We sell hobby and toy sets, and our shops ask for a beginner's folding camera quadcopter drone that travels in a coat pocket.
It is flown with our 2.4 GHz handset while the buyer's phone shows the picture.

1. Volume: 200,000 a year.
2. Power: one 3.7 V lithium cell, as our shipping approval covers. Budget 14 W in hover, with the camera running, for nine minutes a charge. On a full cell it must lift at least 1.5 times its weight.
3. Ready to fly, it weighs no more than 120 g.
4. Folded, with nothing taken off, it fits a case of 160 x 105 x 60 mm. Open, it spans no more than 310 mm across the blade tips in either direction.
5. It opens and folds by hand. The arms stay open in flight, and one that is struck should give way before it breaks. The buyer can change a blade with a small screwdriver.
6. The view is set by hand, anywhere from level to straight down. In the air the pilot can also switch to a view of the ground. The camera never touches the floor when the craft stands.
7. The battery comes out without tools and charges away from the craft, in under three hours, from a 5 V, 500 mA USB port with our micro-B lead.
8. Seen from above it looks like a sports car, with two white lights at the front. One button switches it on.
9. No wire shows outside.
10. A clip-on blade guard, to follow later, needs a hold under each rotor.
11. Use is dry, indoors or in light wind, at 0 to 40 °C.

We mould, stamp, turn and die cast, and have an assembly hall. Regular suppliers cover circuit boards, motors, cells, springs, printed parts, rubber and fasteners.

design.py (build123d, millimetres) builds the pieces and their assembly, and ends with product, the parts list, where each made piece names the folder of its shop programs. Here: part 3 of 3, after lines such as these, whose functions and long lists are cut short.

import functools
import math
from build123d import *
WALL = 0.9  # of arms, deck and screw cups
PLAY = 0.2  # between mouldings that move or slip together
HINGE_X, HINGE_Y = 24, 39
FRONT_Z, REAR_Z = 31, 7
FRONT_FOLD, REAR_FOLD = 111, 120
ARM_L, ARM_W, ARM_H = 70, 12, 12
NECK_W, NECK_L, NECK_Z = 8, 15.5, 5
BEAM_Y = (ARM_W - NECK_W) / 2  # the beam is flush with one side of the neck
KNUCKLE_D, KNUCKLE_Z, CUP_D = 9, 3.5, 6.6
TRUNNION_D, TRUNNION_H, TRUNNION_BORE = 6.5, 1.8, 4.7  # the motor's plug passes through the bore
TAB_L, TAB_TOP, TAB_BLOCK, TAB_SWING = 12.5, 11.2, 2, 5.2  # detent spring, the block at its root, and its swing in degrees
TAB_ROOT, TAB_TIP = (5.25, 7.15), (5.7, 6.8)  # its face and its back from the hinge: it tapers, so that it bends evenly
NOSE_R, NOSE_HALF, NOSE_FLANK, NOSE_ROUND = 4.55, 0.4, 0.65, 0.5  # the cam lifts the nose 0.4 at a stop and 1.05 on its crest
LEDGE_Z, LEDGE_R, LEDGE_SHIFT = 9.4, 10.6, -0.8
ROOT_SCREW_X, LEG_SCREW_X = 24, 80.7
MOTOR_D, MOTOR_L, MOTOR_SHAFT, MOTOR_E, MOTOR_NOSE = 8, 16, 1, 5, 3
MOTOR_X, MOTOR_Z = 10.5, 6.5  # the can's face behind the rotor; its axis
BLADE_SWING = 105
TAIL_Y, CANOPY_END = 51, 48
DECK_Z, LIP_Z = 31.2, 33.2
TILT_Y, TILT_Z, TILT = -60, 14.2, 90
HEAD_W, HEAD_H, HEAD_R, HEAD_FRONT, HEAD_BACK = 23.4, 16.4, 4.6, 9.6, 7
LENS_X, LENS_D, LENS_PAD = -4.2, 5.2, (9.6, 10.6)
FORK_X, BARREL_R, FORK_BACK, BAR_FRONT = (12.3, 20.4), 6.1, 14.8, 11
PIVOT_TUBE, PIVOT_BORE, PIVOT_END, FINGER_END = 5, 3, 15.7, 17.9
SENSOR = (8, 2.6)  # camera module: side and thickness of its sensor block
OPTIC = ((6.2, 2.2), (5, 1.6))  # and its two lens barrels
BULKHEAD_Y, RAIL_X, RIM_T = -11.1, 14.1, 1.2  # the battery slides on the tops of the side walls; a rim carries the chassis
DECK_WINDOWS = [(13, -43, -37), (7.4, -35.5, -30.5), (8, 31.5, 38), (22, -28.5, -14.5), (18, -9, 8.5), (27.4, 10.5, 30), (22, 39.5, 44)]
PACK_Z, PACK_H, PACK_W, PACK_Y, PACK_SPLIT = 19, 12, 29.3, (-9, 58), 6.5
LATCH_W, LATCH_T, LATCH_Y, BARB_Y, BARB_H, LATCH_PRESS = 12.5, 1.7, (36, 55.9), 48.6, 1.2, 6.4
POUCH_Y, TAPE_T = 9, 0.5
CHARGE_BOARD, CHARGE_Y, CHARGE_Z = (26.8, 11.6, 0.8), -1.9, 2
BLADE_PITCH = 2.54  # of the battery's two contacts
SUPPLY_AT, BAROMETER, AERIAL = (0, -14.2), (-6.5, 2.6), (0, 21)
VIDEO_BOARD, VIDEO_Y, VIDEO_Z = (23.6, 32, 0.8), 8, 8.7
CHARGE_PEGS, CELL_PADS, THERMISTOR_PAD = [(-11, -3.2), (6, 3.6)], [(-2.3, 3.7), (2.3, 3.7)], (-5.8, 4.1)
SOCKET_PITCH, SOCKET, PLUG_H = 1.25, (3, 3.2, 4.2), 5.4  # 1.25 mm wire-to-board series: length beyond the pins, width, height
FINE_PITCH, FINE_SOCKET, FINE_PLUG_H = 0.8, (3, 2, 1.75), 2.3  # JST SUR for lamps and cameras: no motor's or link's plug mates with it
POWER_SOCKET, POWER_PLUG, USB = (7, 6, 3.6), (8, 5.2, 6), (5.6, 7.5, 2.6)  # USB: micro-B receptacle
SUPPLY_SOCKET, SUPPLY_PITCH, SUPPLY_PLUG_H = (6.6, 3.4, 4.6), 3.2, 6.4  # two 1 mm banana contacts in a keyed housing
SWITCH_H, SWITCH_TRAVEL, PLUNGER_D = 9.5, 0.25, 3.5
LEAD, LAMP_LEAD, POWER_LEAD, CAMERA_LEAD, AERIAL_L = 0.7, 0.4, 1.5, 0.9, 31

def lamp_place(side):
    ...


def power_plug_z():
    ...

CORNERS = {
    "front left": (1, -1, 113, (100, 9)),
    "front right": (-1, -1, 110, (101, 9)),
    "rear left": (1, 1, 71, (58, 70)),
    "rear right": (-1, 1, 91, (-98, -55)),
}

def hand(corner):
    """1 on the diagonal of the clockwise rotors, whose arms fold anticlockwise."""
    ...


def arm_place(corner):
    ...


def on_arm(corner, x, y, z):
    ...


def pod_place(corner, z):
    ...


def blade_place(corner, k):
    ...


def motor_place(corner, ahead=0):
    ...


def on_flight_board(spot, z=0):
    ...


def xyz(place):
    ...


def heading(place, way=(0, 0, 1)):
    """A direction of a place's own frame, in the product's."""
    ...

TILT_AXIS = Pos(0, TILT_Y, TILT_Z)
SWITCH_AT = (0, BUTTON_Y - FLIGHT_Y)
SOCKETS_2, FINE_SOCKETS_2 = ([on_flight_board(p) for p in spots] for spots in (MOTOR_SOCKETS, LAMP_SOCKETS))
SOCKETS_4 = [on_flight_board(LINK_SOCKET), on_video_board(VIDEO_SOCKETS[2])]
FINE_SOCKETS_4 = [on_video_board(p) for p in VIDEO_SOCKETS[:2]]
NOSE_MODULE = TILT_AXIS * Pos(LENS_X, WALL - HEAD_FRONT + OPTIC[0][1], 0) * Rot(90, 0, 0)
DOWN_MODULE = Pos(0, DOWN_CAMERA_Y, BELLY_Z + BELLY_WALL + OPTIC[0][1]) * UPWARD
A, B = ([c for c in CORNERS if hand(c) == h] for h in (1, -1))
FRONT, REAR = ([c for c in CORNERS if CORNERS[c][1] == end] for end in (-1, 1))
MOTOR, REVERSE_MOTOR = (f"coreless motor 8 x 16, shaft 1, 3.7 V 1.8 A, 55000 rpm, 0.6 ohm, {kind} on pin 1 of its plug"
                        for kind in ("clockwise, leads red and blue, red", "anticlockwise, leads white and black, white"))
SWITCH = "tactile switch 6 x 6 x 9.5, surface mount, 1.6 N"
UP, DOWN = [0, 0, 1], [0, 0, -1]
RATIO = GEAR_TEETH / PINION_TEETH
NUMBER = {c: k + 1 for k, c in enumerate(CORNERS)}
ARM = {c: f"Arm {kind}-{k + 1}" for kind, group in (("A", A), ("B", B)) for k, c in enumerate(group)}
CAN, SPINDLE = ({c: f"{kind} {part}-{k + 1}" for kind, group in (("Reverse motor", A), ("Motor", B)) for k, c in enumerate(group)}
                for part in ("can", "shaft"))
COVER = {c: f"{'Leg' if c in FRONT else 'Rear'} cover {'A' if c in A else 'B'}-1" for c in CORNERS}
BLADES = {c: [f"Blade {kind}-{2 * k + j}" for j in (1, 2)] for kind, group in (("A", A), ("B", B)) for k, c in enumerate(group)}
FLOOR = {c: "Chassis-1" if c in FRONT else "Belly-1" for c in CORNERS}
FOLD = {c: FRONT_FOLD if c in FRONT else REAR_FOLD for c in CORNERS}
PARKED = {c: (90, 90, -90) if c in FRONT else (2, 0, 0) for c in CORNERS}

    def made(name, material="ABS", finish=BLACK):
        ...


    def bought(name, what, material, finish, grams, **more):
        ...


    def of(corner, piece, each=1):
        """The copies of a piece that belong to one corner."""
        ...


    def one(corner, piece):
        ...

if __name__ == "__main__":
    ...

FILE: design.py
    def screws_of(corner):
        return of(corner, "Cover screw", 3) + (of(corner, "Leg screw") if corner in FRONT else [])

    def blades_at(corner, angles):
        return {f"{corner} blade {k + 1}": angle - CORNERS[corner][3][k] for k, angle in enumerate(angles)}

    def parked(corner):
        """Both blades in line with the arm."""
        hub_angle, *swings = (v * hand(corner) for v in PARKED[corner])
        turn = (arm_place(corner).orientation.Z + hub_angle - CORNERS[corner][2] + 180) % 360 - 180
        return {f"{corner} rotor": round(turn, 1), **blades_at(corner, swings)}

    def before_folding(corner):
        rear = corner.replace("front", "rear")
        return parked(corner) if corner in REAR else {**parked(rear), f"{rear} fold": REAR_FOLD, **parked(corner)}

    def detent(corner):
        side, end = CORNERS[corner][:2]
        z = FRONT_Z if corner in FRONT else REAR_Z
        xs = sorted(side * (HINGE_X - x) for x in (TAB_ROOT[1] + 0.2, NOSE_R - 0.2))
        ys = sorted(end * (HINGE_Y + y) for y in (0.2 - TAB_L, 2.5))
        return {"name": f"{corner} detent", "of": FLOOR[corner], "box": [[xs[0], ys[0], z], [xs[1], ys[1], z + TAB_TOP + 0.1]],
                "at": [side * (HINGE_X - sum(TAB_ROOT) / 2), end * (HINGE_Y - TAB_L), z + KNUCKLE_Z], "axis": [0, 0, side * end],
                "range": [0, TAB_SWING]}

    def corner_joints(c):
        return [
            {"name": f"{c} fold", "type": "hinge", "on": "body", "moves": f"{c} arm", "at": xyz(on_arm(c, 0, 0, ARM_H)),
             "axis": [0, 0, hand(c)], "range": [0, FOLD[c]],
             "holds_by": [FLOOR[c], ARM[c]], "after": before_folding(c), "lifted": c in FRONT},
            {"name": f"{c} rotor", "type": "hinge", "on": f"{c} arm", "moves": f"{c} rotor", "at": xyz(pod_place(c, LEDGE_Z)), "axis": UP},
            {"name": f"{c} motor", "type": "hinge", "on": f"{c} arm", "moves": f"{c} armature", "at": xyz(motor_place(c)),
             "axis": heading(motor_place(c))},
            *({"name": f"{c} blade {k + 1}", "type": "hinge", "on": f"{c} rotor", "moves": f"{c} blade {k + 1}",
               "at": xyz(blade_place(c, k)), "axis": UP,
               "range": [-BLADE_SWING - angle, BLADE_SWING - angle], "holds_by": "load",
               "after": {f"{c} blade {2 - k}": -CORNERS[c][3][1 - k]}} for k, angle in enumerate(CORNERS[c][3])),
        ]

    def arm_steps(c):
        lower, upper = of(c, "Bush", 2)
        return [
            {"group": f"{c} motor", "steps": [{"put": [CAN[c], SPINDLE[c]]},
                                              put([one(c, "Pinion")], heading(motor_place(c)), 8)]},
            {"group": f"{c} spindle", "steps": [{"put": [one(c, "Hub")]}, put([one(c, "Rotor shaft")], DOWN, 6)]},
            {"group": f"{c} cover", "steps": [{"put": [COVER[c]]}, put([one(c, "Motor pad")], UP, 6)]},
            {"group": f"{c} arm", "steps": [{"put": [ARM[c]]}, put([upper], UP, 6), put([lower], DOWN, 12), put([f"@{c} motor"], DOWN, 15),
                                            put([f"@{c} spindle"], UP, 16),
                                            put([one(c, "Crown gear")], DOWN, 8), put([f"@{c} cover"], DOWN, 12),
                                            put(screws_of(c), DOWN, 8)]},
        ]

    def put(copies, way, travel):
        return {"put": copies, "from": way, "travel": travel}

    def numbered(piece, *numbers):
        return [f"{piece}-{n}" for n in numbers]

    def flight_connectors(half):
        return [f"Supply {half}-1", f"Four-pole {half}-1", *numbered(f"Two-pole {half}", 1, 2, 3, 4),
                *numbered(f"Fine two-pole {half}", 1, 2)]

    def video_connectors(half):
        return [f"Four-pole {half}-2", *numbered(f"Fine four-pole {half}", 1, 2)]

    def way(body, place, *points):
        """Points of a cable, each (x, y, z, direction), given in the frame of a place."""
        return [[body, xyz(place * Pos(p[:3])), heading(place, Vector(p[3]).normalized())] for p in points]

    def motor_lead(c, pole):
        """From the motor's end cap along the arm, up through the hollow trunnion, and to its plug."""
        side, end = CORNERS[c][:2]
        h, e, tail = hand(c), pole * 0.42, ARM_L - MOTOR_X - MOTOR_L
        arm = way(f"{c} arm", arm_place(c), (tail + 0.4, h * (BEAM_Y + 3 * e), MOTOR_Z, (-1, 0, 0)),
                  (tail - 3, h * (BEAM_Y + 3 * e), MOTOR_Z, (-1, 0, 0)),
                  (ROOT_SCREW_X + 3, h * (e - 1.2), MOTOR_Z + 1.5, (-1, 0, 0)),
                  (ROOT_SCREW_X - 1, h * (e - 1.2), MOTOR_Z + 1.6, (-1, 0, 0)), (NECK_L, h * e, 8.4, (-1, 0, 0)),
                  (2.6, h * e, 8.4, (-1, 0, 0)), (0, h * e, 11, UP))
        x, y, top = xyz(SOCKETS_2[NUMBER[c] - 1] * Pos(0, 0, PLUG_H))
        x, f, z = abs(x) + 1.5 * e, end * e * -1, (FRONT_Z if end < 0 else REAR_Z) + ARM_H + TRUNNION_H
        if end < 0:
            points = [(HINGE_X, -HINGE_Y + f, z, UP), (HINGE_X - 2.4, -HINGE_Y + f + 0.5, z + 2.4, (-1, 0.4, 0)),
                      (14 + e, -32 + f, z + 1.6, (-0.5, 1, -0.15)), (x, y - 2.6, top + 3, (0, 1, -0.1)), (x, y, top, DOWN)]
        else:
            points = [(HINGE_X, HINGE_Y + f, z - 0.4, UP), (HINGE_X - 1.2, HINGE_Y + f, z + 2.6, (-0.58, 0, 0.8)),
                      (17.2, HINGE_Y + f, 31.4, (-0.6, 0, 0.8)), (14.4 + e / 2, HINGE_Y + f - 0.6, 33.4, (-1, -0.6, 0.4)),
                      (12.8 + e, 33, 35.5, (0, -1, 0.3)), (x, y + 2.6, top + 2.3, (0, -1, 0.05)), (x, y, top, DOWN)]
        return arm + way("body", Location(), *((side * p[0], p[1], p[2], (side * p[3][0], *p[3][1:])) for p in points))

    def lamp_lead(side, pole):
        x, y, top = xyz(FINE_SOCKETS_2[0 if side > 0 else 1] * Pos(pole * FINE_PITCH / 2, 0, FINE_PLUG_H))
        e = 0.45 * pole
        under_bridge = [(side * 15.6 + e, -48 + side * e, 38.6, (-0.9 * side, 1, -0.1)), (side * 13.4 + e, -43.5, 38.8, (0, 1, 0.1)),
                        (side * 13.7 + e, -37.5, 40, (0, 1, 0.3)), (side * 10.2 + e, -29.6, 40.6, (-0.4 * side, 1, -0.1))]
        return way("body", lamp_place(side), (1.25 * pole, 0, -4, DOWN)) + way("body", Location(), *under_bridge, (x, y, top, DOWN))

    def supply_lead(pole):
        """From the battery's plug forward under the deck, up ahead of the flight board, and over into its own plug."""
        x, y, top = xyz(on_flight_board(SUPPLY_AT) * Pos(pole * SUPPLY_PITCH / 2, 0, SUPPLY_PLUG_H))
        window, z = sum(DECK_WINDOWS[1][1:]) / 2, power_plug_z()
        return way("body", Location(), (pole * BLADE_PITCH / 2, PACK_Y[0] - PLAY - POWER_PLUG[1], z, (0, -1, 0)),
                   (x, window + 5.5, z, (0, -1, 0)), (x, window, z + 5.5, UP), (x, window, top, UP),
                   (x, (window + y) / 2, top + (y - window) / 2, (0, 1, 0)), (x, y, top, DOWN))

    def into_video_board(end):
        """Through a gate of the bulkhead, and down into a plug of the video board."""
        (x, y, top), z = xyz(end), VIDEO_Z + VIDEO_BOARD[2] + PLUG_H + 3
        return way("body", Location(), (x, BULKHEAD_Y - 3, z, (0, 1, 0)), (x, y - z + top, z, (0, 1, 0)), (x, y, top, DOWN))

    def link_lead(pin):
        """Over the flight board's front edge, down the deck's window behind the supply's leads, and over these to the left gate."""
        start, end = (socket * Pos((pin - 2.5) * SOCKET_PITCH, 0, PLUG_H) for socket in SOCKETS_4)
        (x, y, top), window = xyz(start), DECK_WINDOWS[1][2] - 0.8
        return way("body", Location(), (x, y, top, UP), (x, (window + y) / 2, top + (y - window) / 2, (0, -1, 0)), (x, window, top, DOWN),
                   (x, window, DECK_Z - 1, DOWN), (x + 1.2, window + 3.3, DECK_Z - 4.4, (0.7, 1, -0.1)),
                   (end.position.X - 1.4, window + 9.8, DECK_Z - 7.6, (0.5, 1, -1))) + into_video_board(end)

    # One rail: the cell's 3.7 V, 3.8 A in hover, 7.6 A at full throttle and 9.3 A with all four motors at their limit. It runs by the
    # battery's socket and plug, two leads and the supply plug to the flight board; all of these, and the cell's own board, bear 10 A.
    # Flight board's regulator: 3.0 V, 60 mA for controller, motion sensor, barometer and radio.
    # Video board: a boost converter and a regulator, 3.3 V, 0.6 A for the Wi-Fi module (0.4 A) and both cameras (0.15 A); a link of four
    # 28 AWG leads brings it the supply (0.9 A at most), its enable and a serial line. Cameras: a four-core USB lead and a fine plug each.
    # Each motor: its own low-side transistor and shunt, a 2.5 A plug with plus on pin 1, and two leads through its hinge. The controller
    # holds each to 2.1 A, at start and in a climb too, and stops all four when one stays at that limit for 0.3 s: a blocked rotor.
    # The motors of one diagonal are the clockwise kind, those of the other the anticlockwise kind.
    # Both lamps (15 mA each): one transistor, 32 AWG leads and a fine plug each.
    # Power button: an input of the controller, which cuts motors, lamps and video and then sleeps; pull-downs hold them off in reset.
    # Charging: 5 V, 0.3 A by the battery module's USB socket, with a timer, and only while the cell's thermistor (the yellow lead)
    # reads 0 to 45 C. The cell's own board trips on a short, and when full or empty.
    cables = [
        *({"d": LEAD, "finish": f"{colour} plastic", "through": motor_lead(c, pole)} for c in CORNERS
          for pole, colour in zip((-CORNERS[c][0], CORNERS[c][0]), ("white", "black") if c in A else ("red", "blue"))),
        *({"d": LAMP_LEAD, "finish": f"{colour} plastic", "through": lamp_lead(side, pole)} for side in (1, -1)
          for pole, colour in ((1, "red"), (-1, "black"))),
        *({"d": POWER_LEAD, "finish": f"{colour} rubber", "through": supply_lead(pole)} for pole, colour in ((1, "red"), (-1, "black"))),
        *({"d": d, "finish": f"{colour} rubber",
           "through": way("battery", Location(), (x, POUCH_Y, PACK_Z + 6.8, (0, -1, 0)),
                          (x, CHARGE_Y + y, PACK_Z + CHARGE_Z + CHARGE_BOARD[2], DOWN))}
          for (x, y), d, colour in zip((*CELL_PADS, THERMISTOR_PAD), (POWER_LEAD, POWER_LEAD, LEAD), ("black", "red", "yellow"))),
        {"d": CAMERA_LEAD, "finish": "grey plastic",
         "through": way("camera", TILT_AXIS, (LENS_X, WALL - HEAD_FRONT + OPTIC[0][1] + SENSOR[1], 0, (0, 1, 0)),
                        (LENS_X - 3.9, 0, 0, (-1, 0, 0)), (-FORK_X[0], 0, 0, (-1, 0, 0)))
         + way("body", TILT_AXIS, (-PIVOT_END, 0, 0, (-1, 0, 0)), (-PIVOT_END - 2.6, 2.8, 0, (0, 1, 0)),
               (-PIVOT_END - 2.6, 9.4, 0, (0, 1, 0)), (-14.6, 12.9, 0, (1, 0, 0)), (-2.4, 12.9, 0, (1, 0, 0)), (0, 15.3, 0, (0, 1, 0)),
               (0, 29, 1, (0, 1, 0.1)))
         + into_video_board(FINE_SOCKETS_4[0] * Pos(0, 0, FINE_PLUG_H))},
        {"d": CAMERA_LEAD, "finish": "grey plastic", "through": way("body", DOWN_MODULE, (0, 0, -SENSOR[1], DOWN))
         + into_video_board(FINE_SOCKETS_4[1] * Pos(0, 0, FINE_PLUG_H))},
        *({"d": LEAD, "finish": f"{colour} plastic", "through": link_lead(pin)}
          for pin, colour in enumerate(("black", "white", "yellow", "red"), 1)),
    ]
    spread = {name: value for c in CORNERS for name, value in blades_at(c, (0, 0)).items()}
    product = {
        "name": "Folding camera quadcopter",
        "yearly": 200000,
        "pieces": {
            **{k: v for name in ("Chassis", "Belly", "Canopy", "Grille", "Hinge bridge", "Power button", "Arm A", "Arm B", "Leg cover A",
                                 "Leg cover B", "Rear cover A", "Rear cover B", "Hub", "Hub cap",
                                 "Cradle base", "Cradle cap", "Camera front", "Camera back", "Battery tray", "Battery lid")
               for k, v in made(name).items()},
            **made("Headlamp lens left", "PC", "clear"), **made("Headlamp lens right", "PC", "clear"),
            **made("Indicator lens left", "PC", "#f0c410 plastic"), **made("Indicator lens right", "PC", "#f0c410 plastic"),
            **made("Blade A", "PP"), **made("Blade B", "PP"),
            **made("Pinion", "acetal (POM)", "white plastic"), **made("Crown gear", "PA6", "white plastic"),
            **made("Rotor shaft", "stainless steel 304", "stainless steel"),
            **made("Flight board", "FR4", "green"), **made("Video board", "FR4", "green"), **made("Charge board", "FR4", "green"),
            "Shell screw": {"bought": "TAPPING 1.4x5", "finish": "blackened steel"},
            "Shoulder screw": {"bought": "TAPPING 1.7x6", "finish": "blackened steel"}, "Bridge screw": {"bought": "TAPPING 1.4x5"},
            "Cover screw": {"bought": "TAPPING 1.4x4", "finish": "blackened steel"},
            "Leg screw": {"bought": "TAPPING 1.4x4", "finish": "blackened steel"},
            "Camera screw": {"bought": "TAPPING 1.4x4", "finish": "blackened steel"}, "Board screw": {"bought": "TAPPING 1.4x4"},
            "Hub screw": {"bought": "TAPPING 1.4x3.5", "finish": "nickel"},
            "Cradle screw": {"bought": "TAPPING 1.4x10", "finish": "blackened steel"},
            "Mount screw": {"bought": "TAPPING 1.4x10", "finish": "blackened steel"},
            "Friction O-ring": {"bought": "ORING 5x1"}, "Lamp": {"bought": "LED 3", "finish": "clear"},
            **bought("Motor can", MOTOR, "steel, nickel plated", "nickel", 3.4),
            **bought("Motor shaft", MOTOR, "stainless steel", "steel", 0.11),
            **bought("Reverse motor can", REVERSE_MOTOR, "steel, nickel plated", "nickel", 3.4),
            **bought("Reverse motor shaft", REVERSE_MOTOR, "stainless steel", "steel", 0.11),
            **bought("Bush", "sintered bronze bush 1.5 x 3 x 2", "sintered bronze", "bronze", 0.07),
            **bought("Camera module", "camera module 720p, 8 x 8, USB, 3.3 V 0.25 W", "plastic and glass", "black plastic", 0.4),
            **bought("Cell", "lithium polymer pouch cell 702540, 3.7 V, 650 mAh, 25C, with 10 A protection board and thermistor",
                     "cell in aluminium foil", "aluminium", 14.1),
            **bought("Motor pad", "silicone rubber pad 4 x 4 x 2.1, 40 Shore A, 200 C, self-adhesive", "silicone", "black", 0.04),
            **bought("Cell tape", "double-sided foam tape 0.5", "foam", "white", 0.05),
            **bought("Barometer foam", "open-cell foam pad, self-adhesive", "foam", "black", 0.01),
            **bought("Switch body", SWITCH, "pa6", "black plastic", 0.25), **bought("Switch plunger", SWITCH, "pom", "black plastic", 0.08),
            **bought("Two-pole socket", "wire-to-board socket, 1.25 pitch, 2 poles, 2.5 A", "pa6", "white plastic", 0.06),
            **bought("Two-pole plug", "crimp plug, 1.25 pitch, 2 poles, keyed, 2.5 A", "pa6", "white plastic", 0.04),
            **bought("Four-pole socket", "wire-to-board socket, 1.25 pitch, 4 poles", "pa6", "white plastic", 0.1),
            **bought("Four-pole plug", "crimp plug, 1.25 pitch, 4 poles, keyed", "pa6", "white plastic", 0.06),
            **bought("Fine two-pole socket", "wire-to-board socket, JST SUR, 0.8 pitch, 2 poles, 0.5 A", "pa6", "white plastic", 0.02),
            **bought("Fine two-pole plug", "cable plug, JST SUR, 0.8 pitch, 2 poles, keyed, 0.5 A", "pa6", "white plastic", 0.01),
            **bought("Fine four-pole socket", "wire-to-board socket, JST SUR, 0.8 pitch, 4 poles, 0.5 A", "pa6", "white plastic", 0.03),
            **bought("Fine four-pole plug", "cable plug, JST SUR, 0.8 pitch, 4 poles, keyed, 0.5 A", "pa6", "white plastic", 0.02),
            **bought("Power plug", "battery blade plug, 2 poles, 2.54 pitch, 10 A", "pa6", "black plastic", 0.4),

            **bought("Power socket", "battery blade socket, 2 poles, 2.54 pitch, 10 A", "pa6", "black plastic", 0.3),
            **bought("Supply socket", "board socket, 2 banana contacts 1 mm, keyed, 10 A", "pa6", "white plastic", 0.2),
            **bought("Supply plug", "cable plug, 2 banana contacts 1 mm, keyed, 10 A", "pa6", "white plastic", 0.15),
            **bought("Aerial", "aerial wire 0.7 x 31, a quarter wave at 2.4 GHz", "tinned copper", "tin", 0.1),
            **bought("USB socket", "micro-USB B receptacle", "stainless steel", "steel", 0.25),
        },
        "bodies": {
            "body": ["Chassis-1", "Belly-1", "Canopy-1"],
            **{f"{c} arm": [ARM[c], COVER[c], CAN[c], one(c, "Motor pad"), *of(c, "Bush", 2), *screws_of(c)] for c in CORNERS},
            **{f"{c} rotor": [one(c, piece) for piece in ("Rotor shaft", "Crown gear", "Hub", "Hub cap", "Hub screw")] for c in CORNERS},
            **{f"{c} armature": [SPINDLE[c], one(c, "Pinion")] for c in CORNERS},
            **{f"{c} blade {k + 1}": [BLADES[c][k]] for c in CORNERS for k in (0, 1)},
            "camera": ["Camera front-1", "Camera back-1", "Camera screw-1", "Camera module-1", "Friction O-ring-1", "Friction O-ring-2"],
            "button": ["Power button-1", "Switch plunger-1"],
            "battery": ["Battery tray-1", "Battery lid-1", "Cell tape-1", "Cell-1", "Charge board-1", "Power socket-1", "USB socket-1"],
        },
        "joins": [
            *(join for c in CORNERS for join in ([one(c, "Pinion"), SPINDLE[c], "press"],
                                                 [one(c, "Crown gear"), one(c, "Rotor shaft"), "press"],
                                                 [one(c, "Hub"), one(c, "Rotor shaft"), "press"],
                                                 *([b, ARM[c], "press"] for b in of(c, "Bush", 2)))),
            *([f"{kind} lens {side}-1", "Canopy-1", "glue"] for kind in ("Headlamp", "Indicator") for side in ("left", "right")),
            *([copy, "Chassis-1", "glue"] for copy in numbered("Lamp", 1, 2)), ["Camera module-2", "Belly-1", "glue"],
            ["Barometer foam-1", "Flight board-1", "glue"],
            *([one(c, "Motor pad"), COVER[c], "glue"] for c in CORNERS), ["Power button-1", "Switch plunger-1", "rests"],
            # Soldered by pins and tabs, which are left off the housings
            *([copy, "Flight board-1", "solder"] for copy in ("Switch body-1", "Aerial-1", *flight_connectors("socket"))),
            *([copy, "Video board-1", "solder"] for copy in video_connectors("socket")),
            # Each plug holds by its contacts and a friction bump, and pulls out by hand
            *([plug, socket, "press"] for on in (flight_connectors, video_connectors) for plug, socket in zip(on("plug"), on("socket"))),
            ["Power socket-1", "Charge board-1", "solder"], ["USB socket-1", "Charge board-1", "solder"],
            ["Cell tape-1", "Battery tray-1", "glue"], ["Cell-1", "Cell tape-1", "glue"], ["Battery lid-1", "Battery tray-1", "glue"],
        ],
        "joints": [
            *(joint for c in CORNERS for joint in corner_joints(c)),
            {"name": "camera tilt", "type": "hinge", "on": "body", "moves": "camera", "at": xyz(TILT_AXIS), "axis": [1, 0, 0],
             "range": [0, TILT], "holds_by": ["Friction O-ring-1", "Cradle base-1"]},
            {"name": "power button", "type": "slide", "on": "body", "moves": "button", "at": xyz(on_flight_board(SWITCH_AT, 3)),
             "axis": DOWN, "range": [0, SWITCH_TRAVEL], "holds_by": ["Switch plunger-1", "Switch body-1"]},
            {"name": "battery", "type": "slide", "on": "body", "moves": "battery", "at": [0, TAIL_Y / 2, PACK_Z + PACK_H / 2],
             "axis": [0, 1, 0], "range": [0, TAIL_Y - PACK_Y[0] + 2], "comes_out": True,
             "after": {"battery latch": LATCH_PRESS}, "holds_by": ["Battery lid-1", "Chassis-1"]},
        ],
        "limbs": [
            *(detent(c) for c in CORNERS),
            {"name": "battery latch", "of": "Battery lid-1",
             "box": [[-LATCH_W / 2 - 0.3, LATCH_Y[0], PACK_H - LATCH_T - 0.2], [LATCH_W / 2 + 0.3, LATCH_Y[1] + 0.3, PACK_H + 2]],
             "at": [0, LATCH_Y[0], PACK_Z + PACK_H - LATCH_T / 2], "axis": [-1, 0, 0], "range": [0, LATCH_PRESS]},
        ],
        "followers": [{"joint": f"{c} detent", "between": [f"{c} detent", ARM[c]], "toward": -1} for c in CORNERS],
        "stops": [
            *({"joint": f"{c} fold", "at": at, "between": [ARM[c], FLOOR[c]]} for c in CORNERS for at in (0, FOLD[c])),
            *({"joint": f"{c} blade {k + 1}", "at": s * BLADE_SWING - CORNERS[c][3][k], "between": [BLADES[c][k], one(c, "Hub")]}
              for c in CORNERS for k in (0, 1) for s in (1, -1)),
            *({"joint": "camera tilt", "at": at, "between": ["Camera back-1", "Cradle base-1"]} for at in (0, TILT)),
            {"joint": "battery", "at": 0, "between": ["Battery lid-1", "Chassis-1"]},
        ],
        "couples": [{"follows": f"{c} motor", "drive": f"{c} rotor", "ratio": -RATIO, "between": [one(c, "Pinion"), one(c, "Crown gear")]}
                    for c in CORNERS],
        # 0.63 mN m/A, less 0.15 A of friction, through 5 to 1 at 88%: rated at 1.3 A, peak at the limit of 2.1 A. Hover: 5850 rpm,
        # 2.5 mN m, 1.05 A. Full throttle: 7700 rpm, 1.7 A and 1.7 times the weight in thrust on a full cell, 1.4 times on a low one.
        "drives": [{"joint": f"{c} rotor", "by": [CAN[c], SPINDLE[c]], "rated": 0.0032, "peak": 0.0054,
                    "speed": 46000} for c in CORNERS],
        "tools": [{"on": "Camera module-1", "at": xyz(NOSE_MODULE * Pos(0, 0, OPTIC[0][1] + OPTIC[1][1])), "payload_kg": 0}],
        "balances": True,
        "cables": cables,
        # Every lead comes with its plug on: a motor's passes through the trunnion and the plate over it, the supply's and the link's
        # through the deck's window; the steps put the plugs alone
        "order": [
            *(step for c in CORNERS for step in arm_steps(c)),
            {"group": "head", "steps": [{"put": ["Camera front-1"]}, put(["Camera module-1"], [0, 1, 0], 14),
                                        put(["Camera back-1"], [0, 1, 0], 10), put(["Camera screw-1"], [0, 1, 0], 12),
                                        put(["Friction O-ring-1"], [1, 0, 0], 8), put(["Friction O-ring-2"], [-1, 0, 0], 8)]},
            {"group": "camera", "steps": [{"put": ["Cradle base-1"]}, put(["@head"], UP, 14), put(["Cradle cap-1"], UP, 14),
                                          put(numbered("Cradle screw", 1, 2), DOWN, 14)]},
            {"group": "video", "steps": [{"put": ["Video board-1"]}, put(video_connectors("socket"), UP, 5)]},
            {"group": "switch", "steps": [{"put": ["Switch body-1", "Switch plunger-1"]}]},
            {"group": "flight", "steps": [{"put": ["Flight board-1"]}, put(["@switch"], UP, 5),
                                          put(flight_connectors("socket"), UP, 5),
                                          put(["Barometer foam-1", "Aerial-1"], UP, 5)]},
            {"group": "top", "steps": [{"put": ["Canopy-1"]},
                                       put([f"{kind} lens {side}-1" for kind in ("Headlamp", "Indicator") for side in ("left", "right")],
                                           DOWN, 35)]},
            {"group": "charger", "steps": [{"put": ["Charge board-1"]}, put(["Power socket-1", "USB socket-1"], UP, 5)]},
            {"group": "battery", "steps": [{"put": ["Battery tray-1"]}, put(["Cell tape-1"], UP, 10), put(["Cell-1"], UP, 10),
                                           put(["@charger"], UP, 10), put(["Battery lid-1"], UP, 10)]},
            {"put": ["Belly-1"]}, put(["Camera module-2"], UP, 32), put(["@video"], UP, 28), put(numbered("Board screw", 3, 4), UP, 28),
            put(["@camera"], UP, 28), put(numbered("Mount screw", 1, 2), DOWN, 16),
            put(video_connectors("plug"), UP, 25), put(["Power plug-1"], UP, 14), *(put([f"@{c} arm"], UP, 16) for c in REAR),
            put(["Chassis-1"], UP, 22),
            put(numbered("Shoulder screw", 1, 2), UP, 18), *(put([f"@{c} arm"], UP, 16) for c in FRONT), put(["Hinge bridge-1"], UP, 8),
            put(numbered("Bridge screw", 1, 2, 3, 4), UP, 10),
            put(["@flight"], UP, 14), put(numbered("Board screw", 1, 2), UP, 14), put(numbered("Lamp", 1, 2), UP, 8),
            put(flight_connectors("plug"), UP, 12),
            put(["Power button-1"], UP, 6), put(["Grille-1"], UP, 16), put(["@top"], UP, 35),
            put(numbered("Shell screw", 1, 2, 3, 4), DOWN, 38),
            put([b for c in CORNERS for b in BLADES[c]], UP, 10), put(numbered("Hub cap", 1, 2, 3, 4), UP, 6),
            put(numbered("Hub screw", 1, 2, 3, 4), UP, 6),
            put(["@battery"], [0, 1, 0], 65),
        ],
        "show": [
            {"move": {"power button": SWITCH_TRAVEL}, "seconds": 0.2},
            {"light": True, "move": {"power button": 0, **spread}, "seconds": 0.4},
            {"move": {**{f"{c} rotor": -1440 * hand(c) for c in CORNERS}, "camera tilt": 60}, "seconds": 3, "steady": True},
            {"move": {"camera tilt": 0,
                      **{name: value - 1440 * hand(c) * name.endswith("rotor") for c in CORNERS for name, value in parked(c).items()}},
             "seconds": 0.8},
            {"move": {f"{c} fold": REAR_FOLD for c in REAR}, "seconds": 1},
            {"move": {f"{c} fold": FRONT_FOLD for c in FRONT}, "seconds": 1},
        ],
        "spec": {"grams": 98, "volts": 3.7, "watts": 14, "run_hours": 0.15},
    }
